**Background**

A car maker's body plants join sheet steel panels by resistance spot welding. Lines are being renewed, and each station needs a floor-standing six-axis robot that comes complete with a servo-driven C-shaped welding gun. The plants will take 400 sets a year. Drive amplifiers, weld inverter and safety circuit already stand in cabinets beside the cells.

**Goals**

- Carry 165 kg at the tool flange, with a reach of 2,651 mm from the turning axis to the wrist centre.
- Return to a taught point within ±0.3 mm.
- Turn the base at least 160° each way.
- Move the three main axes at 100°/s or more, and the wrist axes at 130°/s or more.
- Press the electrodes together with 4.5 kN, open them by 130 mm, and reach welds 240 mm in from a panel's edge.
- Weld at 8 kA for 5 % of the time.
- Let fitters change the worn cables and hoses between elbow and gun inside the cell, within an hour.

**Constraints**

- Robot and gun together weigh at most 1,600 kg, the limit of the lifting gear.
- The floor plates take eight M20 bolts, at (±340, ±280) and (±280, ±340) mm from the turning axis.
- The tool flange follows ISO 9409-1-125-6-M10, so that other tools fit. Electrode caps are 16 mm, to ISO 5821.
- Supplies are 200 V three-phase from the drives, 500 V at 1 kHz from the weld inverter, and water at 4 bar, 15 l/min at most.
- After a power cut the arm holds its load and still knows its position.
- If control fails, mechanical stops must catch each of the three main axes at full load, speed and reach.
- The air carries weld spatter and dust.

The designer's answer:

**What full reach asks of the shoulder and elbow**

I start with the arm stretched out. With the shoulder 285 mm in front of the turning axis, a lower arm of 1,150 mm, and an upper arm of 1,225 mm set 250 mm above the elbow axis, the wrist centre reaches 285 + 1,150 × sin 76° + √(1,225² + 250²) = 2,651 mm. The shoulder must therefore lean 76° forward.

In that pose everything beyond the elbow, about 310 kg of arm plus the load, hangs 1.12 m out and brings 5,200 N m to the shoulder. The elbow's own moment adds about 4,400 N m and the lower arm 1,300 N m: near 11,000 N m in all. A 4.4 kW servo motor gives 28 N m, and through a ratio of 192.4 at 80 % efficiency that is 4,310 N m rated. The shoulder needs help.

A counterweight is simple, but returning 6,500 N m takes about 660 kg at 1 m behind the axis. My mass budget is 1,270 kg and the limit 1,600 kg, so it loses. I use a spring balancer, hung on a trunnion in a horn of the turning head and pulling on a pin 220 mm behind the shoulder axis. Three nested springs have wire of 22, 18 and 15 mm. By Gd⁴/8D³n, with G at 81.5 GPa, they add up to 63 N/mm. They pull 17 kN with the arm upright and 30 kN at 76°, where the lever is 219 mm: 6,500 N m. The stress inside the coils reaches about 880 MPa, so the spring steel has to be 54SiCr6, hardened and tempered to 1,800 MPa, shot-peened and preset. Their fatigue life has yet to be worked out.

The elbow has the same motor size on a ratio of 192.75, for 4,320 N m rated. That is tight, so the wrist motors can't ride at the wrist. Two of them weigh 20 kg and would add 245 N m. All three stand above the elbow axis instead. J4 turns the arm tube through a hollow reducer, and J5 and J6 are driven by shafts, one inside the other. The inner shaft is 20 mm thick and turns at about 2,160 rpm at J6's top speed. Over its whole span of about 1.09 m it would whirl near 2,000 rpm, so a bronze bush steadies it halfway.

One arcminute at full reach is 0.77 mm. Ordinary planetary gears lose several, so all six joints get bought cycloidal reducers, whose main bearings also carry the links. The lower arm hangs on the shoulder reducer by fifteen M16 screws on a radius of 112 mm. At 130 kN each and a friction of 0.15 they hold 33 kN m, against a drive peak of 10,900 N m.

**Iron where it bends**

The main links and the balancer can are hollow and curved, with reducer seats that must be square to each other. Welding and stress-relieving 400 sets of them a year is slow work, so I cast them in ductile iron in sand, with cores. This asks for draft, 3 mm of machining stock, and openings for the cores. The arm tube is thinnest near its rear flange, 124 mm over 106 mm. With the load's centre 1.53 m away, 0.6 m past the wrist centre, it sees 28 MPa, before the forearm's own weight.

Gear cover and cable drum carry little, and are cast in aluminium. Gears are hobbed or milled in 16MnCr5 and case-hardened. Their bores and bearing seats are ground, but the teeth stay as cut. They will run louder than ground ones.

**Half a turn with hoses inside**

An outside cable loop would sweep the floor round the base, so both bundles go down the turning axis, through a hollow reducer and a tube lined to 92 mm. They hang over a saddle on the head and twist over 510 mm. Half a turn is then 353° per metre, just inside the 360° that torsion cable bears.

The stop must not eat that angle. A fixed post with two buffers would take about 45° out of the circle and leave 157° each way, short of the brief's 160°. I let a dog under the table push a loose steel block along a slot, 38 mm each way, onto a buffer. The axis keeps ±175°.

The buffers of J1 and J2 are soft aluminium blocks, 70 mm long, that crush to half their length. Volume, less the screw holes, × 115 MPa × ln 2 gives about 7.6 kJ on J1 and 7.3 kJ on J2. At 110°/s, with its centre straight out 0.6 m past the wrist centre, the load brings ½ × 165 × 6.2² = 3.2 kJ to J1, and I estimate the links at 2.5 kJ. A motor that still drives adds 9,800 N m × 35 / 311 = 1.1 kJ, and its rotor and gears bring about 0.6 kJ, which makes 7.4 kJ. J2 gets an estimated 4.4 kJ from load and links, and (10,900 + 4,800) N m × 35 / 280 = 2.0 kJ from its motor and the weight, and about 0.4 kJ from the rotor: 6.8 kJ. Blocks of 45 mm on J1 and 40 mm on J2 would hold only 4.8 and 4.2 kJ. J2 swings no more than 52° back, so that with its buffer crushed the arm stops at 60°, clear of the balancer. On J3 a post of the elbow housing meets polyurethane pads.

**Nine thousand amperes at the tips**

A transformer on the floor would send 9 kA along the whole arm. On the gun it costs 32 kg of payload, but only 180 A of weld current passes the joints. At 6 % duty that is 180 × √0.06 = 44 A steady, which suits cores of 16 mm².

The C arm is 6061 plate, 40 mm thick and 133 mm deep. At 4.5 kN, acting 337 mm from its middle, its straight part bends at about 14 MPa, and the first row of screw holes at its root sees about 22 MPa. Stiffness matters more: its straight part lets the tip move about 0.3 mm, and the actuator has 15 mm of spare stroke for this and for cap wear. The arm's top lies 270 mm below the weld line.

Current returns through the C arm, so it is clamped between phenolic laminate plates, with sleeves round the screws. Side plates and frame are aluminium, laser-cut or milled. The electrode holders are milled brass, with water to the caps. The shanks are age-hardened CuCr1Zr copper, as 4.5 kN at 82 mm above the holder bends the fixed one at 140 MPa. Six braids feed the moving electrode.

**Building it and getting back in**

The head goes onto the base with its J1 reducer. The shoulder drive and lower arm follow, then the balancer. Its springs are closed in a press, and four M10 jacking screws hold the piston while the crank pin goes in free of load. Elbow, forearm, wrist motors and gun come next, and the harnesses and guards last.

The weld bundle parts at a flange under the elbow's drum, at three round sockets and two water unions, so the wrist half comes off alone. Every arm motor has a brake and an absolute encoder, and a board in a box at the back of the base keeps the encoders counting on lithium cells.

**Against the brief**

- **Payload, 165 kg:** to be tested for standing still in the worst poses. The elbow then needs an estimated 4,380 N m, 1 % over its rating, and the shoulder up to 4,800 N m, 11 % over. Peaks of 10,900 N m cover moves through these poses. Both ratings allow for friction, which doesn't load a motor at rest: 4,380 / 192.75 = 22.7 N m holds the elbow and 4,800 / 192.4 = 24.9 N m the shoulder, of 28 N m. Heavier castings would eat into this, so the shoulder motor's heat has to be measured, and whether the shoulder's reducer, rated for 4,410 N m, bears the load for its whole life has to be checked. At full load the tool's centre must also stay within 0.6 m of the bend axis and 0.25 m of the flange axis.
- **Reach:** met, 2,651 mm.
- **Repeatability:** to be tested.
- **Base turn:** met, ±175°.
- **Speeds:** met in short moves, 110°/s on the main axes and 150°/s on the slowest wrist axis, with every motor below 4,000 rpm.
- **Gun:** met, 4.5 kN, 150 mm of opening and 270 mm of depth.
- **Weld current:** to be tested. The circuit is laid out for 9 kA at 6 %, but the braids then carry 9,000 × √0.06 = 2,200 A steady without water. Their heating has to be calculated too; if they get too hot, they need more copper or water.
- **Water:** 6 l/min for the transformer and 3 for each electrode make 12 l/min. Whether 4 bar drives that is to be tested.
- **Mass:** not shown yet. The budget is 1,270 kg, and I expect the castings to add about a tenth, which makes 1,400 of 1,600 kg. The weights of the modelled pieces must be summed to settle it.
- **Floor bolts, flange, caps and supply voltages:** met, with eight 22 mm holes at the given places, six M10 on 125 mm, 16 mm caps, 200 V and 500 V.
- **Power cut:** position is kept. Holding by the brakes is to be tested.
- **Stops:** missed as yet. With the load held straight out and the motor still driving, J1's buffer has to take an estimated 7.4 kJ and can take 7.6 kJ, and J2's has to take an estimated 6.8 kJ and can take 7.3 kJ. That is too close for estimates: the moving masses must be worked out, and the buffers enlarged if need be. Crushed to half, either one also pushes with up to 115 MPa × 2,700 mm² = 310 kN, and how the reducers' bearings and screws bear that is open. Before release the crash load on those bearings and screws must be worked out. The model has nothing sized for it. J1's dog meets the block over only 18 × 53 mm, so at 325 MPa its iron may yield: that face must grow. On J3 I expect a full-speed crash to yield the post's root without breaking it, so housing and pads need inspection afterwards. The root's strength must first be calculated, and the post thickened if it could break. J3 is then to be tested.
- **Cable change within an hour:** to be tested.
- **Spatter and dust:** seals and sleeves are provided. Their life is to be tested.

Two weak spots remain. With the elbow right back and J2's rear buffer crushed to half, the elbow housing passes the balancer by an estimated 7 mm, which needs checking against the castings' tolerances and on the first casting. The gun can also be steered into the robot's own links, and only the cell's program prevents that. Whether the safety circuit in the buyer's cabinets can bar those poses is still to be asked.

design.py (build123d, millimetres) builds the pieces and their assembly, and ends with product, the parts list, where each made piece names the folder of its shop programs. Its other words: bodies: what moves as one, the first standing still; joins: how the copies of a body hold; joints: a tree, each at 0 in the pose drawn; stops: copies that meet at the end of a range; loops: pins that close a linkage; couples: gears, screws, belts and cables; followers: pushed along until they touch; springs: their two ends; order: each copy with the way it comes from, and how far; show: about six seconds of the product at work; stands: false if it is held, hung or bolted down; mounted: what a wall, door or bench holds; pushed: stays until it is moved on; slings: cloth or cord fast to two bodies; yearly: how many are made in a year; spec: the ratings, loads, sizes and flows of such a product; drives: what moves each axis; tools: tool points with their payload; harnesses: wires and cables with their ends, holds and runs, cut to length; tolerances: datums, sizes and fits that matter, by piece. Part 1 of 6:

FILE: design.py
"""Six-axis spot welding robot, 165 kg payload and 2651 mm reach, with a servo C-gun."""

import functools
import math
from collections import namedtuple

from build123d import *


NEAR, FAR = Vector(0, -1, 0), Vector(0, 1, 0)
FORE, AFT = Vector(-1, 0, 0), Vector(1, 0, 0)
UP, DOWN = Vector(0, 0, 1), Vector(0, 0, -1)


def across(axis):
    """The direction from which angles about an axis are counted."""
    return FAR if abs(axis.X) > 0.9 else AFT


def on(origin, axis=UP, angle=0, toward=None):
    """A place whose Z lies along the axis, turned about it by the angle."""
    start = toward or across(axis)
    return Plane(origin, x_dir=start - axis * start.dot(axis), z_dir=axis).location * Rot(0, 0, angle)


def polar(radius, angle):
    return radius * math.cos(math.radians(angle)), radius * math.sin(math.radians(angle))


def ring(radius, count, z=0, start=0, step=None):
    """Points on a circle about Z."""
    return [(*polar(radius, start + k * (step or 360 / count)), z) for k in range(count)]


def grid(xs, ys, zs):
    return [(x, y, z) for x in xs for y in ys for z in zs]


def point(frame, *xyz):
    return (frame * Pos(*xyz)).position


def way(frame, direction):
    return point(frame, direction) - frame.position


# ---- Axes and pose
SHOULDER_OUT, SHOULDER_UP = 285, 650
LOWER_ARM, ELBOW_OFFSET, UPPER_ARM, FLANGE_OUT = 1150, 250, 1225, 225
SWING, LEAN, DIP, NOD = 9, 28, 16, 3
FOOT = Rot(0, 0, SWING)
HEAD = Location()
SHOULDER = Pos(-SHOULDER_OUT, 0, SHOULDER_UP)
LOWER = SHOULDER * Rot(0, LEAN, 0)
ELBOW = LOWER * Pos(0, 0, LOWER_ARM) * Rot(0, -LEAN - DIP, 0)
ROLL = ELBOW * Pos(0, 0, ELBOW_OFFSET)
WRIST = ROLL * Pos(-UPPER_ARM, 0, 0)
HAND = WRIST * Rot(0, DIP - NOD, 0)
GUN = HAND * Pos(0, 0, -FLANGE_OUT)

# ---- Shop standards
STOCK, DRAFT, LEAD = 3, 1.5, 0.5  # machining stock, casting draft, lead-in chamfer
PITCH = {3: 0.5, 4: 0.7, 5: 0.8, 6: 1, 8: 1.25, 10: 1.5, 12: 1.75, 14: 2, 16: 2, 20: 2.5, 24: 3}
PORT_PITCH = {10: 1, 14: 1.5}  # fine threads for grease and water
CLEAR = {3: 3.4, 4: 4.5, 5: 5.5, 6: 6.6, 8: 9, 10: 11, 12: 13.5, 16: 17.5, 20: 22}
SCREW_HEAD = {3: 5.5, 4: 7, 5: 8.5, 6: 10, 8: 13, 10: 16, 12: 18, 16: 24, 20: 30}
KEYWAY = {5: (3, 2.3), 6: (3.5, 2.8), 10: (5, 3.3)}  # DIN 6885: depth in shaft and hub, by width
KEY_HIGH = {5: 5, 6: 6, 10: 8}
SLIP, WIDE_SLIP, TIGHT, RACE = 0.04, 0.12, 0.04, 0.01  # play of a small and a large pilot, interference of a press fit and of a turning bearing ring
SHIM = 0.5  # chosen at assembly from a graded set, to set a bevel mesh or the trunnion's bearings
PLAIN = {8: (8.4, 16, 1.6), 10: (10.5, 20, 2), 12: (13, 24, 2.5)}  # washers ISO 7089
SERRATED, CONICAL = {6: (6.4, 11, 0.7), 8: (8.4, 15, 0.8)}, {6: (6.4, 14, 1.5), 8: (8.4, 18, 2), 10: (10.5, 23, 2.5)}  # DIN 6798 A and DIN 6796, pressed flat

# ---- Base
FOOT_HALF, FOOT_LIFT, FOOT_THICK, FOOT_PAD = 385, 3, 20, 32
ANCHORS = [(sx * a, sy * b) for sx in (1, -1) for sy in (1, -1) for a, b in ((340, 280), (280, 340))]  # eight M20
BASE_SEAT, BASE_CEILING, TUNNEL_TOP = 175, 140, 132
BASE_RIB = [(188, 140), (345, 31), (371, 30)]  # radius and height
FOOT_WINDOW, FOOT_WINDOW_R = (170, 90), 298  # between the ribs, where the foot carries little; they drain the room inside the guard
EARTH_AT, BOND_AT = (266, -58), (-62, 85)  # earth screws in the base and in the junction box
DRAIN_Z, DRAIN_R = 158, (70, 198)  # way of the old grease from under the J1 reducer
HOUSING_FROM, HOUSING_TO, HOUSING_HALF, HOUSING_TOP = 272, 520, 125, 312
GUARD_R, GUARD_THICK, GUARD_Z, GUARD_ARC, GUARD_EDGE = 376, 1.5, (34, 321), (20.5, 178.5), 3.5
PANEL_THICK, PANEL_HALF, PANEL_Z = 4, 112, (24, 296)
PANEL = on((HOUSING_TO, 0, 0), AFT)
SOCKETS_AT, WELD_AT, WATER_AT = [(-33, z) for z in (85, 150, 215)], (52, 190), [(58, 76), (58, 118)]
GROMMET, UNION, MAIN_BORE = (26, 36), 20, 8  # bore and hole; thread and bore of the water unions
SOCKET_CUT, SOCKET_HOLES = (86, 35), grid((-51.5, 51.5), (-16, 16), [5])  # heavy-duty housing, size 16B
SHELF_X, SHELF_HALF, SHELF_THICK = (405, 833), 165, 8
SHELF_TOP = HOUSING_TOP + SHELF_THICK
JUNCTION_X, JUNCTION_Y, JUNCTION = 725, 95, (190, 245, 140)  # outside the circle that the balancer's tail sweeps
BATTERY_X, BATTERY = 470, (90, 124, 84)
BOX_THICK, BOX_FLANGE = 2, 24
GASKET, BOX_LIFT = 2, 1.6  # free and squeezed
BOARD, BOARD_LIFT, BOARD_Y = (72, 76, 1.6), 10, 16
BOARD_HOLES = [(x, y) for x in (-31, 31) for y in (-33, 33)]
HOLDER_PEGS = [(-23.25, 22, 2.6), (23.25, 10, 2.6)]
LEAD_HOLE, GLAND_HOLE = (BATTERY_X, -41), (JUNCTION_X + 66, JUNCTION_Y)

J1_BUFFER, J2_BUFFER = (40, 70, 35), (40, 35, 70)
# J1: a dog cast under the table drives a loose block along a slot of the base, and on to a buffer 2 degrees past each end of the swing
DOG_R, DOG_HALF, DOG_Z = 350, 24, 315
STOP_X, STOP_FLOOR, STOP_BLOCK, STOP_TRAVEL = 311, 274, (53, 56, 59), 38
STOP_SLOT = (STOP_BLOCK[0] + 0.5, STOP_BLOCK[1] + 2 * (STOP_TRAVEL + J1_BUFFER[1]))
STOP_BEAM, STOP_BEAM_FLOOR = [(362, 100), (333, 170, 4), (258, 170, 10), (258, 118, 10), (274, 104)], 18
# J2: a pad cast on the lower arm meets the buffer on one of the head's two lugs, 1 degree past each end; crushed to half, the rear one stops the arm at 60 degrees, clear of the balancer. Angles of a buffer's face, and of its lug's back at tip and root
STOP_LUGS, LUG_R, LUG_DRAFT, J2_BUFFER_R = [(188, 218, 227), (39, 7, -2)], (226, 304), 2, 280
STOP_PAD_Y, STOP_PAD_R, STOP_PAD_ARC = (72, 115), (258, 306), (91.5, 111)

# ---- Bought drives
# The reducers have the catalogue's diameter, ratio and mass; their pilots, lengths and bolt circles are estimates
Motor = namedtuple("Motor", "flange plate pilot circle screw shaft shaft_out key stack brake length key_long collar shoulder end_screw")
MAIN_MOTOR = Motor(180, 18, 114.3, 200, 12, 35, 79, 10, 150, 200, 250, 50, 44, 8, 10)
WRIST_MOTOR = Motor(130, 14, 110, 145, 8, 22, 58, 6, 130, 175, 210, 28, 28, 25, 8)
END_THREAD = 24
Reducer = namedtuple("Reducer", "flange thick pilot pilot_long nose carrier back front bore circle")
J1_RV = Reducer(485, 45, 400, 35, 75, 350, -40, 95, 138, 452)
J2_RV = Reducer(370, 28, 320, 50, 60, 290, -60, 75, 58, 345)
J3_RV = Reducer(325, 26, 276, 45, 54, 250, -52, 65, 58, 300)
J4_RV = Reducer(293, 40, 240, 30, 48, 176, -32, 55, 70, 268)
J5_RV = Reducer(221, 20, 182, 34, 32, 160, -42, 34, 27, 202)
J6_RV = Reducer(160, 16, 130, 20, 27, 118, -21, 31, 21, 148)
J5_SPIGOT, J5_DOWELS = 100, ring(62, 2, J5_RV.back, -30, 60)
CORD, GROOVE = 2, 1.55  # O-rings in the flange faces, squeezed 22 %; the wrist's covers and flanges are closed with liquid gasket

# ---- Gears
MODULE, BACKLASH = 2, 0.1
J1_TEETH, J4_TEETH, SHAFT_TEETH, CROSS_TEETH = (141, 29), (78, 21), (57, 38), (66, 44)
Bevel = namedtuple("Bevel", "teeth module face")
J5_BEVEL, J6_BEVEL, BEVEL_BACKLASH = Bevel(28, 3, 13), Bevel(16, 3, 9), 0.16
J1_CENTRES, J4_CENTRES, SHAFT_CENTRES, CROSS_CENTRES = (MODULE * sum(pair) / 2 for pair in (J1_TEETH, J4_TEETH, SHAFT_TEETH, CROSS_TEETH))
# A cap and a screw in the shaft's end clamp each motor pinion against the shaft's shoulder: the pinion's length, the cap's flange, and the screw's grip and length
Pinion = namedtuple("Pinion", "motor long flange grip screw")
J1_FIT, J4_FIT, WRIST_FIT = Pinion(MAIN_MOTOR, 90, 4, 12, 30), Pinion(WRIST_MOTOR, 59, 3, 20, 35), Pinion(WRIST_MOTOR, 35, 5, 7, 25)

# ---- Turning head
HEAD_PARTING, TABLE_R, TABLE_Z, CASE_R, CASE_TOP = 70, 386, (325, 353), 250, 385
J1_SEAT = BASE_SEAT + J1_RV.front
J1_GEAR_Z, J1_GEAR_WIDE, J1_ROOF, J1_PAD, J1_MOTOR_ANGLE = 324, 22, 357, 420, -98
J1_MOTOR_XY = polar(J1_CENTRES, J1_MOTOR_ANGLE)
DISC_R, J2_SEAT, J2_PAD = 250, 110, 15
DOG_HOLES = ring(232, 11, start=45, step=15)
TRUNNION, HORN_R, HORN_Y = (320, 668), (70, 85), (-20, 78)
HEAD_WEB = [(-200, 360, 0), (255, 360, 0), (262, 485, 60), (385, 612, 30), (340, 738, 20), (95, 705, 260), (-60, 800, 0), (-200, 800, 0)]
HEAD_RIB = [(-110, 770, 0), (85, 680, 290), (320, 615, 0), (320, 731, 0), (93, 701, 260), (-100, 808, 0)]  # widens to the horn, where the balancer bends it most
PEDESTAL = [(340, -345, -150, 160), (395, -308, -75, 118), (450, -335, -12, 107), (505, -410, 28, 106)]  # height, front, near and far side
CLAMP_Y, CLAMP_HIGH, CLAMP_BORES, CLAMP_SCREWS, CLAMP_SINK = 309, 52, 24, 54, 9
WEB_THICK = 34
# Both bundles hang over a saddle on the web, down the axis of J1 to a loop low in the base, so that half a turn twists 510 mm of them
SADDLE_D, SADDLE_LONG, SADDLE_AT, TWIST_FROM = 96, 110, (48, 600), 90

# ---- Balancer
CAN_Y, CAN_R, CAN_FRONT, CAN_REAR, CAN_FLOOR = 235, 148, 250, -248, 228
CAN_LUG_Y, CAN_LUG = 92, [(80, 28, -190, 16), (156, 18, -20, 6)]  # the lifting lug passes beside the lower arm: its rows of height, half width, rear and front
CRANK = 220  # pin behind the shoulder axis
ROD_D, ROD_LONG, EYE_LONG, EYE_R, EYE_THICK, EYE_BEARING = 40, 520, 85, 46, 36, 62
ROD_FLATS, EYE_INNER, EYE_HEAD, BUSH_D = (36, 18), 28, 26, 48
BUSH_PLAY = 0.5  # lets the rod tilt in its bush as the horn gives under the springs
# The crank pin's flange stands off the arm, so that its four screws clamp the eye's inner ring between the pin's shoulder and a spacer:
# 44 kN hold it with 220 N m, against 80 N m of friction in the ball
PIN_SHOULDER, PIN_FLANGE, PIN_GAP, EYE_SPACER = 46, (74, 8), 0.5, 12
TRUNNION_ROOT, TRUNNION_STEP, TRUNNION_TIP, TRUNNION_FILLET, TRUNNION_SEAL = 165, 196, CAN_Y - HORN_Y[0] - 10, 2, (120, 140, 7)
JACK_HOLES = ring(90, 4, 26, 45)  # M10 screws in place of their plugs hold the piston, so that the crank pin goes in and out free of load
Spring = namedtuple("Spring", "wire outer coils free seat")
# Three nested springs of alternate hand, ground, shot-peened and preset: 63 N/mm, 17 kN with the arm upright, 30 kN and 880 MPa inside the coils at full reach.
# At both ends each is centred by a step in its bore, on which the next one stands
SPRING_WIRE = "54SiCr6, hardened and tempered, 1800 MPa"
SPRING_STEP, SPRING_PLAY, SEAT_THICK, PISTON_THICK = 8, 1.5, 4, 12
SPRINGS = OUTER_SPRING, INNER_SPRING, CORE_SPRING = Spring(22, 256, 7, 755, 0), Spring(18, 206, 8.25, 698, SPRING_STEP), Spring(15, 164, 9.5, 633, 2 * SPRING_STEP)
PIVOT, PIN_AT = Vector(TRUNNION[0], CAN_Y, TRUNNION[1]), point(LOWER, CRANK, CAN_Y, 0)
CAN = on(PIVOT, (PIN_AT - PIVOT).normalized(), toward=UP)
EYE_Z = (PIN_AT - PIVOT).length
PISTON_Z = EYE_Z - EYE_LONG - ROD_LONG
SEAT_Z = CAN_FLOOR - SEAT_THICK
SPRING_FITTED = {spring: SEAT_Z - PISTON_Z - 2 * spring.seat for spring in SPRINGS}

# ---- Lower arm: rows of height, front, rear, near and far side
ARM_PARTING, ARM_FAR, ARM_PLATE, HUB_R, TOP_R = 200, 300, 30, 214, 138
ARM_ROWS = [(0, -172, 150, 120, 296), (145, -214, 116, 120, 296), (290, -204, 100, 123, 296), (435, -183, 102, 134, 296), (580, -159, 114, 149, 296),
            (725, -134, 127, 161, 296), (870, -114, 131, 163, 296), (1015, -112, 126, 163, 296), (1150, -122, 122, 163, 296)]
ARM_ROOM = [(90, -191, 101, 131, 285), (285, -191, 87, 134, 285), (480, -164, 93, 149, 285), (675, -131, 111, 169, 285), (870, -103, 119, 185, 285), (1065, -102, 113, 200, 285)]
ARM_SCOOP, SCOOP_WALL = [(410, 140), (225, 185), (0, 185)], 13  # clears the elbow housing: radius about J3, and depth
# A hollow in the rear face keeps the arm off the balancer until the rear buffer is crushed: its axis, and rows of radius and height
HOLLOW_AT, HOLLOW_WALL, ARM_HOLLOW = Pos(240, CAN_Y, 0), 12, [(132, 255), (162, 325, 60), (162, 620, 200), (146, 835, 30), (100, 890)]
ARM_WINDOWS, ARM_HOLE = [(-25, 560), (-4, 730)], (12, 735)
ARM_RIB = (22, 48, 820, 922)  # stands in the scoop, as high as the arm's face
SWITCH_BOSSES, SWITCH_Y = [polar(290, angle) for angle in (78, 126)], 119  # take the dogs of the optional J2 limit switches; screws close them
ARM_CLAMPS = [(-46, 430), (8, 860)]
J2_OUT = J2_SEAT + J2_RV.front
SLOT_X, SLOT_Y = 165, (213, 257)
ELBOW_PAD, ELBOW_PAD_X, ELBOW_PAD_AT = (70, 100, 20), (-116, 132), (220, 995)  # buffers of J3 on the front and the rear face

# ---- Elbow housing
ELBOW_PARTING, ELBOW_R, J3_SEAT, J3_PAD = 8, 193, 122, 5
J3_OUT = J3_SEAT + J3_RV.front
GEARBOX = [(-141, -140, 30), (ELBOW_PARTING, -148, 0), (48, -136, 60), (160, -48, 40), (160, 94, 12), (48, 149, 40), (ELBOW_PARTING, 151, 0), (-141, 145, 30)]
GEARBOX_REAR, GEARBOX_FRONT, GEARBOX_TOP, GEARBOX_FAR = -70, -195, 148, 158
GEARBOX_RIBS, GEARBOX_RIB = (-168, -116), 18  # across the far shoulder of the gear case: places and width
GEARBOX_CREST = (161, 64)  # that shoulder slopes, to pass the balancer with the arm folded right back: distance and bearing of the ribs' crests
# The post of the J3 stop is backed by the gear case, and meets the lower arm's buffers with a broad flank, 2.5 degrees past each end: radius, angle and rounding of its corners
ELBOW_POST, ELBOW_POST_Y = [(178, 151, 4), (178, 141.5, 4), (230, 123.9, 4), (262, 133.2, 10), (213, 153.5, 14), (237, 157, 6), (225, 163.7, 4)], 225
ELBOW_POST_WEB = ((160, 206), (131, 159))  # joins it to the reducer's seat: radii and angles
GEAR_ROOM = (-92, -162)
END_FLOAT = 2  # room behind the J6 shaft's rear bearing, for the forearm's tolerances and the shaft's warmth
J4_MOTOR_ANGLE, J5_MOTOR_ANGLE, J6_MOTOR_ANGLE = 19, 226, 134
J6_GEAR_X, J5_GEAR_X, J4_GEAR_X, SPUR_WIDE, J4_GEAR_WIDE = -95, -116, -135, 14, 18  # rear faces
J5_GEAR_SEAT, J6_GEAR_SEAT, GEAR_KEY = (-28, 2), (-13, SPUR_WIDE), {5: 25, 6: 28}  # the hubs' bores, from the front of the teeth; length of the keys by width
DRUM_R, DRUM_WALL, DRUM_FRONT, DRUM_REAR, DRUM_SKIRT, DRUM_PAD = 150, 6, -588, -305, -240, 153
DRUM_ENDS, DRUM_SEAM, DRUM_STRAP = {-1: DRUM_REAR, 1: DRUM_SKIRT}, 1.5, 8
DRUM_EAR_X, DRUM_EAR_Z, DRUM_EAR_THICK = -476, 166, 10
DRUM_BRACKET, DRUM_CLAMP_X, UNDER_CLAMP_X = (-385, -110, 45, 12), -282, -375
# The weld bundle parts at a flange of the drum's strap, so that its wrist half is changed in the cell. Sockets: x, z, thread, flats and the pins' kind
UNDER_CABLE_X, DRESS_Y, DRESS_WATER = -351, 52, [(-412, -250), (-452, -250)]
DRESS_SOCKETS = {"Weld": (-424, -198, 40, 46, "M40 5"), "Gun power": (-478, -198, 25, 30, "M23 6"), "Gun encoder": (-488, -250, 16, 19, "M12 8")}
ELBOW_CLAMP = (-245, 170)
SHIELD_X, SHIELD_TOP, SHIELD_CLAMP = -112, 72, (-150, -195)
BRACKET_THICK = 6

# ---- Upper arm: radius and distance from the J4 reducer
TUBE_FROM, TUBE_TO = GEARBOX_FRONT - J4_RV.front, -965
TUBE_LONG, TUBE_FLANGE = TUBE_FROM - TUBE_TO, 18
TUBE_SKIN = [(0, -8, 0), (92, -8, 0), (92, 21, 0), (62, 23, 5), (62, 290, 200), (72, 340, 200), (72, 570, 30), (98, 600, 25), (98, 698, 10), (89, 708, 0), (89, 718, 0), (0, 718, 0)]
TUBE_ROOM = [(0, -60, 0), (27, -60, 0), (27, 12, 0), (45, 16, 0), (45, 30, 0), (53, 45, 0), (53, 290, 0), (63, 340, 0), (63, 575, 0), (88, 610, 10), (88, 665, 10), (52, 678, 0), (52, 770, 0), (0, 770, 0)]
RAIL_Y, RAIL_THICK, RAIL_X, RAIL_HALF, RAIL_CLAMPS = -85, 8, (-958, -592), 50, (-626, -925)
RAIL_HORNS = (76, 135)  # its two folded horns close the drum's mouth: height of their inner edge, and their radius
SHAFT_SEAL, SEAL_TRACK, J5_TUBE = (42, 62, 7), 24, (44, 24)  # the lip faces the grease, and runs on a hardened, plunge-ground track of the J5 shaft

# ---- Wrist
NECK_END, NECK_FLANGE, KNUCKLE_R, KNUCKLE_HALF = UPPER_ARM + TUBE_TO, 20, 72, 58
NECK_SKIN = [(0, 10, 0), (56, 10, 0), (56, 175, 200), (66, 225, 20), (66, 236, 0), (90, 237, 0), (90, 263, 0), (0, 263, 0)]
CHEEK_IN, NEAR_FACE, FAR_FACE, BARREL_R, CHEEK_R, LOBE_R = 62, -100, 85, 111, 108, 66
J6_SEAT, SHROUD_END, SHROUD_R = 172, 198, 91
SLEEVE_D, SLEEVE_FROM, SLEEVE_FLANGE = 92, 52, (130, 12.5)
JOURNAL_SEATS, JOURNAL_SCREW_Y, JOURNAL_END = {"Upper": KNUCKLE_HALF, "Lower": 68}, 74, 80
FLANGE_SPIGOT, FLANGE_RECESS = 160, 80  # ISO 9409-1-125-6-M10: h8 and H7
CROSS_GEAR_Y, COVER_TOP, COVER_BOSS = 87, 121, 133
COVER_COVE = 12  # inside the gear cover, where it keeps a wall between the grease and the two lower counterbores
PLATE_Y, PLATE_THICK = -228, 5
PLATE = [(-116, -160, 6), (116, -160, 6), (116, -80, 20), (106, -55, 40), (108, 25, 60), (62, 88, 30), (-62, 88, 30), (-108, 25, 60), (-106, -55, 40), (-116, -80, 20)]
CARRIER_Z, CARRIER_PAD = (-152, -114), -150

# ---- Gun
SPACER_HIGH, SPACER_PLATE, SPOT_FACE = 148, 18, 2  # the screws that carry the gun bear on hardened washers, in spot faces that stay bare
SPACER_GRIP = {size: SPACER_PLATE - SPOT_FACE + PLAIN[size][2] for size in (10, 12)}
GUN_HALF, SIDE_THICK, STRAP_THICK, TOP_THICK = 85, 15, 12, 40
SIDE_PLATE = [(-95, -152, 6), (100, -152, 6), (100, -225, 15), (-30, -232, 25), (-66, -303, 60), (-145, -420, 120), (-165, -745, 6), (-388, -745, 6), (-385, -545, 10), (-288, -545, 15), (-284, -321, 30), (-95, -192, 15)]
STRAP = [(-390, -700, 4), (-390, -782, 4), (-225, -782, 4), (-215, -774, 4), (-160, -774, 4), (-160, -700, 4)]
WELD_LINE, FIXED_TIP, GAP, STROKE = -320, -791, 20, 150
CAP_WEAR = 15  # stroke left when new caps touch, for their dressing and the arm's give
SHANK_X, SHANK_D, SHANK_BORE, SHANK_BEND, SHANK_END, SHANK_FOOT = -903, 30, 8, 55, -842, -505
C_TOP, C_END = -545, -469
C_ARM = [(-985, C_TOP, 4), (-992, -660, 10), (-935, -723, 10), (C_END, -723, 4), (C_END, -590, 4), (-880, -590, 30), (-880, C_TOP, 4)]
HOLDER_TOP, HOLDER_STEP, HOLDER_FOOT, HOLDER_BACK, SLIT = -402, -499, -612, -876, 1
# The electrode force presses the shank into the holder's solid wedge, 81 deep at the step: 11 MPa at 4.5 kN. The clamp lies on the throat side
HOLDER = [(HOLDER_BACK, HOLDER_STEP, 2), (SHANK_X, HOLDER_STEP, 0), (SHANK_X, HOLDER_TOP, 0), (-930, HOLDER_TOP, 4), (-948, -420, 4), (-950, -452, 20),
          (-984, HOLDER_STEP, 4), (-987, HOLDER_FOOT, 4), (HOLDER_BACK, HOLDER_FOOT, 4)]
SHANK_CLAMP = [(SHANK_X + SLIT, HOLDER_TOP, 0), (HOLDER_BACK, HOLDER_TOP, 4), (HOLDER_BACK, HOLDER_STEP + SLIT, 2), (SHANK_X + SLIT, HOLDER_STEP + SLIT, 0)]
C_HALF, HOLDER_Y = 20, (-40, 34)
ROOT_X, ROOT_Z, ROOT_HALF, ROOT_LAP, ROOT_EARS = (-585, -335), (-728, -588), 60, -465, -382
JAW_THICK, CLIP_X, CLIP_Z = 33, (-880, -790, -680), -696
# The C arm and the copper lug that feeds it are clamped between two insulating plates, so that no weld current strays through the frame
INSULATOR, LUG_THICK, JAW_SLEEVE, DOWEL_BUSH = 2, 10, 17, 18
LUG_Y, CHEEK_Y = -C_HALF - LUG_THICK, C_HALF + INSULATOR
JAW_Y = LUG_Y - INSULATOR
LINK_X, LINK_THICK, LUG_Z = (-460, -400, -270), 30, (-584, -546)
ROOT_COVER_THICK, BARRIER_THICK = 8, 3
ROD_END, BLOCK_LONG, NOSE_LONG = -465, 55, 100
TRANSFORMER_X, TRANSFORMER_Z, TERMINAL_Z = (-330, 42), (-736, -548), -540
SHUNT_TOP, SHUNT_X, BRAID, FERRULE_WALL, BAR_THICK = -405, (-500, -425), 2, 1, 20
SHUNT_THICK = 6 * BRAID + 2 * FERRULE_WALL
SHUNT_PLATE = (30, 48, 10)  # with 15 kN from each screw, kept up by conical washers, it presses the braids' whole width with 23 MPa
SHUNT_GRIP = SHUNT_THICK + SHUNT_PLATE[2] + CONICAL[8][2]
HOLDER_HALF, HOLDER_CROWN, HOLDER_CORNER, RIB_HALF = 28, 40, 12, 6
ROD_PLATE, HOLDER_FROM, NOSE_FROM, BUSH_Z = 12, 15, 28, (9, 42, 45)  # along the moving electrode
# Dowels locate the gun and its frame, and take the moment of the electrode force
HOLDER_DOWELS, ROOT_DOWELS, SPACER_DOWELS = [(-970, -596), (-894, -596)], [(-526, -610), (-526, -704)], grid((-108, 108), [10], [-SPACER_HIGH])
PLATE_DOWELS = {"Arm root": [(-348, -622), (-348, -696)], "Top block": [(-48, -170), (48, -170)], "Actuator body": [(-258, -328), (-198, -322)]}
DOWEL_POSITION = 0.03  # of the blind holes of the spacer's two dowels, which lie far apart
SIDE_DOWELS = [at for spots in PLATE_DOWELS.values() for at in spots]
MANIFOLD_AT, MANIFOLD = (-20, 0), (44, 160, 44)
CAP_LONG, CAP_SEAT = 23, 10  # ISO 5821 cap, 16 across on a 12 taper, 1:10

# ---- Places of the drives
J1_REDUCER = on((0, 0, J1_SEAT), DOWN)
J2_REDUCER = SHOULDER * on((0, J2_SEAT, 0), FAR)
J3_REDUCER = ELBOW * on((0, J3_SEAT, 0), FAR)
J4_REDUCER = ROLL * on((GEARBOX_FRONT, 0, 0), FORE)
J5_REDUCER = HAND * on((0, NEAR_FACE, 0), NEAR)
J6_REDUCER = HAND * on((0, 0, -J6_SEAT), DOWN)
J1_CARRIER = FOOT * J1_REDUCER
J2_CARRIER = LOWER * on((0, J2_SEAT, 0), FAR)
J3_CARRIER = LOWER * on((0, J3_SEAT, LOWER_ARM), FAR)
J5_CARRIER = WRIST * on((0, NEAR_FACE, 0), NEAR)
J1_MOTOR = on((*J1_MOTOR_XY, J1_PAD), DOWN)
J2_MOTOR = SHOULDER * on((0, J2_PAD, 0), FAR, toward=DOWN)
J3_MOTOR = ELBOW * on((0, J3_PAD, 0), FAR, toward=DOWN)
WRIST_MOTOR_YZ = [polar(J4_CENTRES, J4_MOTOR_ANGLE), polar(SHAFT_CENTRES, J5_MOTOR_ANGLE), polar(SHAFT_CENTRES, J6_MOTOR_ANGLE)]
J4_MOTOR, J5_MOTOR, J6_MOTOR = (ROLL * on((GEARBOX_REAR, *yz), FORE, toward=NEAR) for yz in WRIST_MOTOR_YZ)
TUBE = ROLL * on((TUBE_FROM, 0, 0), FORE)
SHAFTS = WRIST * on((0, 0, 0), AFT)
TOOL_FLANGE = J6_REDUCER * Pos(0, 0, J6_RV.front)
CABLE_TUBE = FOOT * Pos(0, 0, BASE_CEILING)
SADDLE = on((SADDLE_AT[0], HEAD_PARTING - WEB_THICK, SADDLE_AT[1]), NEAR)
HORN = on((TRUNNION[0], HORN_Y[0], TRUNNION[1]), NEAR)
TRUNNION_END = CAN * on((0, HORN_Y[0] + 10 - CAN_Y, 0), NEAR)
CAN_CAP = CAN * on((0, 0, CAN_REAR), DOWN)
PIN_HEAD_Y, EYE_SPACER_Y = ARM_FAR - STOCK + PIN_GAP, CAN_Y - EYE_INNER / 2 - EYE_SPACER
CRANK_PIN = LOWER * on((CRANK, PIN_HEAD_Y, 0), FAR)
JOURNALS = [WRIST * on((0, 0, 0), FAR), HAND * on((0, 0, -CROSS_CENTRES), FAR)]
ELECTRODE = GUN * on((ROD_END, 0, WELD_LINE), FORE)
SHUNT_ENDS = {"Upper": GUN * on((SHUNT_X[0], 0, SHUNT_TOP), DOWN), "Lower": GUN * Pos(SHUNT_X[1], 0, TERMINAL_Z + BAR_THICK)}
BOARD_AT = FOOT * Pos(BATTERY_X, BOARD_Y, SHELF_TOP + BOARD_LIFT)
JUNCTION_AT, BATTERY_AT = (FOOT * Pos(x, y, SHELF_TOP) for x, y in ((JUNCTION_X, JUNCTION_Y), (BATTERY_X, 0)))
J1_STOP = FOOT * Pos(STOP_X, 0, STOP_FLOOR)
J1_BUFFERS = [J1_STOP * Pos(0, side * (STOP_SLOT[1] - J1_BUFFER[1]) / 2) for side in (1, -1)]
ELBOW_PADS = [LOWER * on((x, *ELBOW_PAD_AT), out) for x, out in zip(ELBOW_PAD_X, (FORE, AFT))]


def lug_flank(lug, along, inset=0):
    """A point of the flank on which a J2 buffer sits, seen along the shoulder's axis."""
    behind = math.copysign(J2_BUFFER[2] + inset, lug[1] - lug[0])
    return tuple(point(Rot(0, 0, lug[0]), along, behind, 0))[:2]


def buffer_seat(lug):
    high = (J2_SEAT - 1 - HEAD_PARTING) / 2
    x, z = lug_flank(lug, J2_BUFFER_R, high * math.tan(math.radians(LUG_DRAFT)))
    return SHOULDER * Pos(x, HEAD_PARTING + high, z) * Rot(0, -lug[0], 0) * Rot(180 + LUG_DRAFT if lug[1] > lug[0] else -LUG_DRAFT, 0, 0)


J2_BUFFERS = [buffer_seat(lug) for lug in STOP_LUGS]


def meshing(bearing, teeth, phase=0):
    """The angle at which a pinion meshes, lying at that bearing from a wheel that is turned by phase."""
    return bearing + 180 + 180 / teeth[1] - (phase - bearing) * teeth[0] / teeth[1]


J1_PINION = on((*J1_MOTOR_XY, J1_PAD), UP, meshing(J1_MOTOR_ANGLE, J1_TEETH))
J4_PINION, J5_PINION, J6_PINION = (ROLL * on((GEARBOX_REAR, *polar(MODULE * sum(teeth) / 2, a)), AFT, meshing(a, teeth))
                                   for a, teeth in ((J4_MOTOR_ANGLE, J4_TEETH), (J5_MOTOR_ANGLE, SHAFT_TEETH), (J6_MOTOR_ANGLE, SHAFT_TEETH)))
OVER = Rot(180, 0, 0)
UPPER_PHASE = 180 / J6_BEVEL.teeth
LOWER_PHASE = meshing(90, CROSS_TEETH, UPPER_PHASE - DIP + NOD)
CROSS_SHAFTS = [JOURNALS[0] * Rot(0, 0, UPPER_PHASE), JOURNALS[1] * Rot(0, 0, LOWER_PHASE)]
J5_INPUT = WRIST * on((0, 0, 0), NEAR, 180 / J5_BEVEL.teeth)
J6_INPUT = HAND * on((0, 0, -CROSS_CENTRES), DOWN, UPPER_PHASE - (LOWER_PHASE - 90), toward=FAR)

# ---- Cable clamps: Z away from the face that carries them, the cables along Y
TWIN_CLAMPS = [FOOT * on((238, 0, TUNNEL_TOP), DOWN, toward=FAR),
               on((205, -74, J1_PAD + 25), UP, toward=FAR),
               on((50, CLAMP_Y, 419), FAR, toward=UP),
               *[LOWER * on((x, CLAMP_Y, z), FAR) for x, z in ARM_CLAMPS],
               ELBOW * on((ELBOW_CLAMP[0], CLAMP_Y, ELBOW_CLAMP[1]), FAR, toward=UP)]
Clamp = namedtuple("Clamp", "bore high screws sink")
SMALL_CLAMP, LARGE_CLAMP, TRUNK_BORE, MOTOR_BORE, GUN_BORE = Clamp(32, 46, 26, 8), Clamp(48, 70, 38, 7), 30, 23, 30
SMALL_CLAMPS = [ROLL * on((DRUM_CLAMP_X, 0, GEARBOX_TOP), DOWN),
                ROLL * on((RAIL_CLAMPS[0], RAIL_Y - RAIL_THICK, 0), NEAR, toward=UP),
                ELBOW * on((*SHIELD_CLAMP, SHIELD_TOP), UP, toward=FAR),
                GUN * on((-110, 80, -620), FAR),
                ROLL * on((UNDER_CABLE_X, 0, -DRUM_PAD), DOWN, toward=FORE)]
LARGE_CLAMPS = [ROLL * on((RAIL_CLAMPS[1], RAIL_Y - RAIL_THICK, 0), NEAR, toward=UP),
                GUN * on((0, 86, SPACER_PLATE - SPACER_HIGH), UP)]

# ---- Screwed joints, class 12.9, set with thread-locking compound: the points lie under the heads, and grip is the length before the thread
Bolts = namedtuple("Bolts", "frame points size length grip out", defaults=[UP])


def case_bolts(place, unit, count, size, length, cover=0):
    return Bolts(place, ring(unit.circle / 2, count, unit.thick + cover, 180 / count), size, length, unit.thick + cover)


def motor_bolts(place, motor, length):
    return Bolts(place, ring(motor.circle / 2, 4, -motor.plate, 45), motor.screw, length, motor.plate, DOWN)


def clamp_bolts(place, high, half, length):
    return Bolts(place, grid((-half, half), [0], [high]), 6, length, high)


def side_bolts(side, spots, length, cover=0):
    return Bolts(GUN, [(x, side * (GUN_HALF + SIDE_THICK + cover), z) for x, z in spots], 10, length, SIDE_THICK + cover, FAR * side)


SIDES = {"Near": -1, "Far": 1}
GUARD_ANGLES = [s * a for s in (1, -1) for a in (GUARD_ARC[0] + GUARD_EDGE, GUARD_ARC[1] - GUARD_EDGE)]
GUARD_SCREW_Z = (GUARD_Z[0] + 40, GUARD_Z[1] - 40)
PIVOT_CAPS, PIVOT_CAP_THICK = [(-312, -662), (-220, -662)], 6
BOLTS = {
    "J1 case screw": case_bolts(J1_REDUCER, J1_RV, 20, 12, 65),
    "J2 case screw": case_bolts(J2_REDUCER, J2_RV, 20, 12, 50),
    "J3 case screw": case_bolts(J3_REDUCER, J3_RV, 16, 12, 45),
    "J4 case screw": case_bolts(J4_REDUCER, J4_RV, 12, 12, 60),
    "J5 case screw": case_bolts(J5_REDUCER, J5_RV, 12, 8, 45, 10),
    "J6 case screw": case_bolts(J6_REDUCER, J6_RV, 12, 6, 30),
    "J1 output screw": Bolts(FOOT, ring(140, 12, BASE_CEILING, 15), 16, 60, BASE_SEAT - BASE_CEILING, DOWN),
    "J2 output screw": Bolts(J2_CARRIER, ring(112, 15, J2_RV.front + ARM_PLATE, 12), 16, 55, ARM_PLATE),
    "J3 output screw": Bolts(J3_CARRIER, ring(92, 12, J3_RV.front + ARM_PLATE, 15), 16, 55, ARM_PLATE),
    "J4 output screw": Bolts(TUBE, ring(78, 12, TUBE_FLANGE, 15), 10, 35, TUBE_FLANGE),
    "J5 output screw": Bolts(J5_CARRIER, ring(60, 9, J5_RV.front - 16, 60, 30), 12, 80, J5_RV.front - 16 - J5_RV.back),
    "J6 output screw": Bolts(TOOL_FLANGE, ring(49, 12, 11, 15), 8, 25, 11),
    "J1 motor screw": motor_bolts(J1_MOTOR, MAIN_MOTOR, 35),
    "J2 motor screw": motor_bolts(J2_MOTOR, MAIN_MOTOR, 35),
    "J3 motor screw": motor_bolts(J3_MOTOR, MAIN_MOTOR, 35),
    "J4 motor screw": motor_bolts(J4_MOTOR, WRIST_MOTOR, 25),
    "J5 motor screw": motor_bolts(J5_MOTOR, WRIST_MOTOR, 25),
    "J6 motor screw": motor_bolts(J6_MOTOR, WRIST_MOTOR, 25),
    "J2 input screw": Bolts(J2_MOTOR, [(0, 0, MAIN_MOTOR.shaft_out + 70)], 10, 90, 70),
    "J3 input screw": Bolts(J3_MOTOR, [(0, 0, MAIN_MOTOR.shaft_out + 70)], 10, 90, 70),
    **{f"{axis} pinion screw": Bolts(at, [(0, 0, fit.motor.shaft_out + fit.grip)], fit.motor.end_screw, fit.screw, fit.grip)
       for axis, at, fit in (("J1", J1_MOTOR, J1_FIT), ("J4", J4_MOTOR, J4_FIT), ("J5", J5_MOTOR, WRIST_FIT), ("J6", J6_MOTOR, WRIST_FIT))},
    "J1 gear screw": Bolts(HEAD, ring(78, 6, J1_GEAR_Z + J1_GEAR_WIDE), 8, 30, J1_GEAR_WIDE),
    "J4 gear screw": Bolts(ROLL * on((J4_GEAR_X, 0, 0), AFT), ring(39, 6, -9), 5, 16, J4_GEAR_WIDE - 9),
    "Cable tube screw": Bolts(CABLE_TUBE, ring(65, 4, -8, 45), 6, 20, 8, DOWN),
    "Saddle screw": Bolts(SADDLE, [(0, 0, 20 + PLAIN[12][2])], 12, 40, 20 + PLAIN[12][2]),
    **{f"Guard screw {k}": Bolts(FOOT * Rot(0, 0, a), grid([GUARD_R + GUARD_THICK], [0], GUARD_SCREW_Z), 6, 12, GUARD_THICK, AFT) for k, a in zip("ABCD", GUARD_ANGLES)},
    "Earth screw": Bolts(FOOT, [(*EARTH_AT, TUNNEL_TOP - SERRATED[6][2])], 6, 10, SERRATED[6][2], DOWN),
    "Bonding screw": Bolts(JUNCTION_AT, [(*BOND_AT, SERRATED[8][2])], 8, 10, SERRATED[8][2]),
    "Panel screw": Bolts(FOOT * PANEL, grid((-101, 101), (40, 160, 280), [PANEL_THICK]), 6, 12, PANEL_THICK),
    "Socket screw": Bolts(FOOT * PANEL, [(x + dx, y + dy, PANEL_THICK + z) for x, y in SOCKETS_AT for dx, dy, z in SOCKET_HOLES], 4, 10, 5),
    "Shelf screw": Bolts(FOOT, grid((425, 495), (-100, 100), [SHELF_TOP + SERRATED[8][2]]), 8, 25, SHELF_THICK + SERRATED[8][2]),
    "Junction box screw": Bolts(JUNCTION_AT, grid((-70, 0, 70), (-137, 137), [BOX_LIFT + BOX_THICK + SERRATED[8][2]]), 8, 12, BOX_LIFT + BOX_THICK + SERRATED[8][2]),
    "Battery box screw": Bolts(BATTERY_AT, grid([0], (-76, 76), [BOX_LIFT + BOX_THICK]), 5, 10, BOX_LIFT + BOX_THICK),
    "Terminal screw": Bolts(JUNCTION_AT, grid([0], (-62, 62), [12]), 6, 20, 12),
    "Board screw": Bolts(BOARD_AT, [(x, y, BOARD[2]) for x, y in BOARD_HOLES], 3, 6, BOARD[2]),
    "Stop buffer screw": Bolts(J1_STOP, [point(J1_STOP.inverse() * at, 0, 0, 26) for at in J1_BUFFERS], 6, 35, 26),
    **{f"Shoulder buffer screw {k}": Bolts(at, [(0, 0, 6)], 6, 16, 6) for k, at in zip("AB", J2_BUFFERS)},
    **{f"Elbow pad screw {k}": Bolts(at, grid([15], (-32, 32), [6]), 8, 20, 6) for k, at in zip("AB", ELBOW_PADS)},
    "Switch boss screw": Bolts(LOWER, [(x, SWITCH_Y, z) for x, z in SWITCH_BOSSES], 6, 10, 0, NEAR),
    "Can cap screw": Bolts(CAN_CAP, ring(139, 8, 8, 22.5), 6, 20, 8),
    "Piston screw": Bolts(CAN, [(0, 0, PISTON_Z - PISTON_THICK)], 20, 45, PISTON_THICK, DOWN),
    "Trunnion screw": Bolts(TRUNNION_END, ring(22.5, 6, 6), 8, 20, 6),
    "Horn cap screw": Bolts(HORN, ring(59, 4, 6, 45), 6, 16, 6),
    "Crank pin screw": Bolts(CRANK_PIN, ring(30, 4, PIN_FLANGE[1], 45), 6, 20, PIN_FLANGE[1] + PIN_GAP),
    "Drum bracket screw": Bolts(ROLL, grid((-180, -130), (-16, 16), [GEARBOX_TOP + DRUM_BRACKET[3]]), 8, 20, DRUM_BRACKET[3]),
    "Drum screw": Bolts(ROLL, grid((-372, -338), (-14, 14), [GEARBOX_TOP + DRUM_BRACKET[3]]), 8, 25, DRUM_BRACKET[3]),
    "Drum ear screw": Bolts(ROLL, [(DRUM_EAR_X, -DRUM_EAR_THICK, DRUM_EAR_Z)], 6, 20, DRUM_EAR_THICK, NEAR),
    "Drum strap screw": Bolts(ROLL * Pos(UNDER_CLAMP_X, 0, 0), grid((-56, 56), (-24, 24), [-DRUM_PAD]), 6, 16, DRUM_STRAP, DOWN),
    "Elbow bracket screw": Bolts(ROLL, grid((-160, -130), [GEARBOX_FAR + BRACKET_THICK], (-15, 75)), 8, 16, BRACKET_THICK, FAR),
    "Shield screw": Bolts(ELBOW, grid([-150], [J3_PAD - BRACKET_THICK], (-60, 30)), 10, 20, BRACKET_THICK, NEAR),
    "Rail screw": Bolts(ROLL, grid((-890, -865), [RAIL_Y - RAIL_THICK], (-16, 16)), 8, 20, RAIL_THICK, NEAR),
    "Wrist screw": Bolts(SHAFTS, ring(78, 12, NECK_END - NECK_FLANGE, 15), 10, 40, NECK_FLANGE, DOWN),
    "Sleeve screw": Bolts(SHAFTS, ring(56, 4, NECK_END + 6), 6, 16, 6),
    **{f"{level} journal screw": Bolts(at, ring(33.5, 4, JOURNAL_SCREW_Y, 45), 5, length, JOURNAL_SCREW_Y - seat) for (level, seat), at, length in zip(JOURNAL_SEATS.items(), JOURNALS, (25, 16))},
    "Gear cover screw": Bolts(HAND * on((0, FAR_FACE, 0), FAR), ring(96, 5, 24, 150, 60) + [(x, CROSS_CENTRES + y, z) for x, y, z in ring(56, 2, 24, 40, 100)], 6, 35, 24),
    "Carrier screw": Bolts(HAND, grid((-16, 16), [NEAR_FACE - 30], [sum(CARRIER_Z) / 2]), 8, 45, 30, NEAR),
    "Wrist plate screw": Bolts(HAND, grid((-105, 105), [PLATE_Y - PLATE_THICK], (-143, -123)), 6, 16, PLATE_THICK, NEAR),
    "Spacer screw": Bolts(GUN, ring(62.5, 6, -SPACER_GRIP[10]), 10, 30, SPACER_GRIP[10], DOWN),  # ISO 9409-1-125-6-M10
    "Gun screw": Bolts(GUN, grid((-104, 104), (-72, 72), [SPACER_GRIP[12] - SPACER_HIGH]), 12, 40, SPACER_GRIP[12]),
    **{f"{n} top screw": side_bolts(s, [(x, -170) for x in (-72, -24, 24, 72)], 35) for n, s in SIDES.items()},
    **{f"{n} actuator screw": side_bolts(s, [(-255, -350), (-200, -350), (-200, -295)], 35) for n, s in SIDES.items()},
    **{f"{n} transformer screw": side_bolts(s, [(-262, -575), (-190, -575)], 30) for n, s in SIDES.items()},
    **{f"{n} root screw": side_bolts(s, [(-360, -605), (-360, -640)], 35) for n, s in SIDES.items()},
    **{f"{n} cap screw": side_bolts(s, PIVOT_CAPS, 35, PIVOT_CAP_THICK) for n, s in SIDES.items()},
    **{f"{n} strap screw": side_bolts(s, [(x, -716) for x in (-300, -240, -180)], 45, STRAP_THICK) for n, s in SIDES.items()},
    **{f"{n} corner screw": side_bolts(s, [(-360, -716)], 45, STRAP_THICK) for n, s in SIDES.items()},
    **{f"{n} tie screw": side_bolts(s, [(x, -760) for x in (-360, -300, -180)], 30, STRAP_THICK)._replace(grip=STRAP_THICK) for n, s in SIDES.items()},
    "Jaw screw": Bolts(GUN, grid((-565, -488), [JAW_Y - JAW_THICK], (-702, -657, -612)), 12, 120, CHEEK_Y - JAW_Y + JAW_THICK, NEAR),
    "Root cover screw": Bolts(GUN, grid((-546, -506), [41], [ROOT_Z[1] + ROOT_COVER_THICK + PLAIN[8][2]]), 8, 25, ROOT_COVER_THICK + PLAIN[8][2]),
    "Jaw cover screw": Bolts(GUN, grid((-546, -506), [-50], [ROOT_Z[1] + ROOT_COVER_THICK + PLAIN[8][2]]), 8, 25, ROOT_COVER_THICK + PLAIN[8][2]),
    "Holder screw": Bolts(GUN, grid((-962, -900), [HOLDER_Y[0] + 11], [-568]), 10, 35, -C_HALF - HOLDER_Y[0] - 11, NEAR),
    "Shank clamp screw": Bolts(GUN, grid([SHANK_X + 18], (-24, 24), (-420, -478)), 8, 35, 18, AFT),
    "Rod screw": Bolts(ELECTRODE, grid((-16, 16), (-28, 28), [BUSH_Z[2] + CONICAL[6][2]]), 6, 45, BUSH_Z[2] + CONICAL[6][2] - BUSH_Z[0]),  # to 5 kN each, on spring washers
    **{f"{end} shunt screw": Bolts(at, grid([0], (-13, 13), [SHUNT_GRIP]), 8, 40, SHUNT_GRIP) for end, at in SHUNT_ENDS.items()},
    "Pole earth screw": Bolts(GUN, [(-298, LUG_Y - LINK_THICK - SERRATED[6][2], TERMINAL_Z + 12)], 6, 12, SERRATED[6][2], NEAR),
    "Case earth screw": Bolts(GUN, [(-176, -62, TRANSFORMER_Z[1] + SERRATED[6][2])], 6, 12, SERRATED[6][2]),
    "Bar screw": Bolts(GUN, grid((-312, -284), [0], [TERMINAL_Z + 9]), 10, 25, 9),
    "Link screw": Bolts(GUN, grid((-312, -284), [-45], [TERMINAL_Z + 30]), 10, 45, 30),
    "Link foot screw": Bolts(GUN, grid((-445, -415), [CONICAL[10][2] - C_HALF], [sum(LUG_Z) / 2]), 10, 40, LUG_THICK + CONICAL[10][2], FAR),
    "Manifold screw": Bolts(GUN, [(MANIFOLD_AT[0] + x, y, TRANSFORMER_Z[1] + MANIFOLD[2]) for x, y in ((14, -38), (-14, 14))], 6, 55, MANIFOLD[2]),
    **{f"{n} clip screw": Bolts(GUN, [(x, s * (C_HALF + 4), CLIP_Z + 14) for x in CLIP_X], 5, 12, 4, FAR * s) for n, s in SIDES.items()},
    **{f"Twin clamp screw {k}": clamp_bolts(at, CLAMP_HIGH - CLAMP_SINK, CLAMP_SCREWS, 50 if k == "F" else 55) for k, at in zip("ABCDEF", TWIN_CLAMPS)},
    **{f"Small clamp screw {k}": clamp_bolts(at, SMALL_CLAMP.high - SMALL_CLAMP.sink, SMALL_CLAMP.screws, 45 if k in "BCE" else 50) for k, at in zip("ABCDE", SMALL_CLAMPS)},
    **{f"Large clamp screw {k}": clamp_bolts(at, LARGE_CLAMP.high - LARGE_CLAMP.sink, LARGE_CLAMP.screws, 70 if k == "A" else 75) for k, at in zip("AB", LARGE_CLAMPS)},
}

# ---- Grease plugs: the mouth of each port, and the wall that it goes through
PLUGS = {"head": [(on((130, -115, CASE_TOP - 5)), 12), (on((150, -30, CASE_TOP - 5)), 12), (SHOULDER * on((0, J2_PAD, 128), NEAR), 20), (HORN * Pos(0, 0, 14), 7)],
         "lower arm": [(J2_CARRIER * Pos(0, 0, J2_RV.front + ARM_PLATE), ARM_PLATE), (J3_CARRIER * Pos(0, 0, J3_RV.front + ARM_PLATE), ARM_PLATE)],
         "elbow": [(ELBOW * on((108, J3_PAD, 0), NEAR), 20), *[(ROLL * on((-125, -139, z), NEAR), 22) for z in (-70, 70)]],
         "upper arm": [(WRIST * on((0, -10, KNUCKLE_R - 0.5)), 25)],
         "hand": [(J5_REDUCER * Pos(0, 45, 46), 9), (HAND * on((40, COVER_BOSS, -35), FAR), 24), (HAND * on((0, COVER_TOP, -135), FAR), 10),
                  *[(HAND * on(out * SHROUD_R + DOWN * 147, out), 30) for out in (AFT, FORE)]],
         "base": [(FOOT * on((0, -DRAIN_R[1], DRAIN_Z), NEAR), 10)]}

# ---- Cooling water: the manifold's two galleries feed the transformer (6 l/min) and each electrode (3 l/min) side by side. Elbows point along X
SUPPLY_Z, RETURN_Z, GALLERY, BRANCH_Y = TRANSFORMER_Z[1] + 12, TRANSFORMER_Z[1] + 32, 12.5, 60


def manifold_port(out, y, z):
    return GUN * on((MANIFOLD_AT[0] + out.X * MANIFOLD[0] / 2, y, z), out)


MAIN_PORTS = [manifold_port(AFT, 8, SUPPLY_Z), manifold_port(AFT, 34, RETURN_Z)]
BRANCH_PORTS = [manifold_port(FORE, 36, z) for z in (SUPPLY_Z, RETURN_Z)] + [manifold_port(out, y, z) for out in (AFT, FORE) for y, z in ((-BRANCH_Y, SUPPLY_Z), (BRANCH_Y, RETURN_Z))]
GALLERY_PORTS = [GUN * on((MANIFOLD_AT[0], MANIFOLD[1] / 2, z), FAR) for z in (SUPPLY_Z, RETURN_Z)]
COOLING_TUBE, TUBE_SEAT = (5, 6), 5.8  # the seat squeezes the tube by 3 %
NOSE_PORTS = [ELECTRODE * on((20, 0, 81), AFT, 50, toward=DOWN), ELECTRODE * on((20, 0, 112), AFT, 50, toward=DOWN)]

HOLDER_PORTS = [GUN * on((SHANK_X, HOLDER_Y[0], SHANK_FOOT - 29), NEAR, -25, toward=DOWN), GUN * on((SHANK_X, HOLDER_Y[1], SHANK_FOOT - 9), FAR, 25, toward=DOWN)]
TRANSFORMER_PORTS = [GUN * on((-145, side * BRANCH_Y, TRANSFORMER_Z[1]), UP) for side in SIDES.values()]


# ======== Features that many pieces share

Drilling = namedtuple("Drilling", "points out d depth kind through pitch")
Boring = namedtuple("Boring", "place d depth cored fit")
Facing = namedtuple("Facing", "place wide high depth corner")
Turning = namedtuple("Turning", "profile")
Keyway = namedtuple("Keyway", "bore wide z0 z1")
Keyseat = namedtuple("Keyseat", "d wide z length")
Teeth = namedtuple("Teeth", "count wide")
Folding = namedtuple("Folding", "flat thick bends place")
FEATURES = []


def piece(build):
    """Builds a piece once, and keeps the list of its machined features with it."""
    @functools.cache
    @functools.wraps(build)
    def built(*sizes):
        first = len(FEATURES)
        shape = build(*sizes)
        shape.features = FEATURES[first:]
        return shape
    return built


def outline(corners):
    """A polygon through (x, y) or (x, y, corner radius)."""
    spots = [tuple(c[:2]) for c in corners]
    turn = sum(a[0] * b[1] - a[1] * b[0] for a, b in zip(spots, spots[1:] + spots[:1]))
    with BuildSketch() as sketch:
        Polygon(*(spots if turn > 0 else spots[::-1]), align=None)
        for x, y, radius in (c for c in corners if len(c) > 2 and c[2]):
            fillet(sketch.vertices().sort_by_distance((x, y, 0))[0], radius)
    return sketch.sketch


def rounded(x0, x1, y0, y1, radius=0):
    return outline([(x0, y0, radius), (x1, y0, radius), (x1, y1, radius), (x0, y1, radius)])


def sector(radii, angles, corner=0):
    """A piece of a ring."""
    with BuildSketch() as sketch:
        with BuildLine():
            for r in radii:
                CenterArc((0, 0), r, angles[0], angles[1] - angles[0])
            for a in angles:
                Line(polar(radii[0], a), polar(radii[1], a))
        make_face()
        if corner:
            fillet(sketch.vertices(), corner)
    return sketch.sketch


def teardrop(large, small, apart):
    """A circle at the origin and a smaller one below it, joined by their tangents."""
    slope = -math.degrees(math.asin((large - small) / apart))
    (x0, y0), (x1, y1) = polar(large, slope), polar(small, slope)
    with BuildSketch() as sketch:
        with BuildLine():
            ThreePointArc((x0, y0), (0, large), (-x0, y0))
            Line((-x0, y0), (-x1, y1 - apart))
            ThreePointArc((-x1, y1 - apart), (0, -apart - small), (x1, y1 - apart))
            Line((x1, y1 - apart), (x0, y0))
        make_face()
    return sketch.sketch


def parted_circle(radius, parting):
    """A circle whose sides run out with draft to a parting line that lies off its centre."""
    x0, y0 = polar(radius, -DRAFT)
    x1 = x0 + (parting - y0) * math.tan(math.radians(DRAFT))
    x2, y2 = polar(radius, 2 * math.degrees(math.atan2(parting, x1)) + DRAFT)
    with BuildSketch() as sketch:
        with BuildLine():
            ThreePointArc((-x0, y0), (0, -radius), (x0, y0))
            Polyline((x0, y0), (x1, parting), (x2, y2))
            ThreePointArc((x2, y2), (0, radius), (-x2, y2))
            Polyline((-x2, y2), (-x1, parting), (-x0, y0))
        make_face()
    return sketch.sketch


def drafted(x0, x1, y0, y1, parting, radius=0, draft=DRAFT):
    """A section that is widest at y = parting, and leans in on both sides of it."""
    low, high = (abs(y - parting) * math.tan(math.radians(draft)) for y in (y0, y1))
    return outline([(x0 + low, y0, radius), (x1 - low, y0, radius), (x1, parting), (x1 - high, y1, radius), (x0 + high, y1, radius), (x0, parting)])


def spin(profile, place=Location(), mode=Mode.ADD):
    """Revolves (radius, z) or (radius, z, corner radius) about the Z of a place."""
    revolve(place * (Plane.XZ * outline(profile)), Axis(place.position, way(place, UP)), mode=mode)


def side_plane(y):
    """The plane at y, with x and z as its coordinates."""
    return Plane.XZ.offset(-y)


def steps(rows, sign, sharp=0):
    """Corners of a stepped face from (diameter, from, to); every step that leads into a fit is chamfered."""
    corners = []
    for k, (d, z0, z1) in enumerate(rows):
        for z, inward, other in ((z0, 1, k - 1), (z1, -1, k + 1)):
            end = not 0 <= other < len(rows)
            groove = not end and rows[other][2] - rows[other][1] < 2.5
            proud = d not in (0, sharp) and z1 - z0 > 1.5 and not groove and (end or sign * (d - rows[other][0]) > 3 * LEAD)
            corners += [(d / 2 - sign * LEAD, z), (d / 2, z + inward * LEAD)][::inward] if proud else [(d / 2, z)]
    return corners


def turned(profile):
    FEATURES.append(Turning(profile))
    spin(profile)


def stepped(outside, inside=None):
    """A turned body from rows of (diameter, from, to), outside and inside."""
    turned(steps(outside, 1) + steps(inside or [(0, outside[0][1], outside[-1][2])], -1)[::-1])


def block(x0, x1, y0, y1, z0, z1, corner=0, mode=Mode.ADD):
    extrude(Plane.XY.offset(z0) * rounded(x0, x1, y0, y1, corner), z1 - z0, mode=mode)
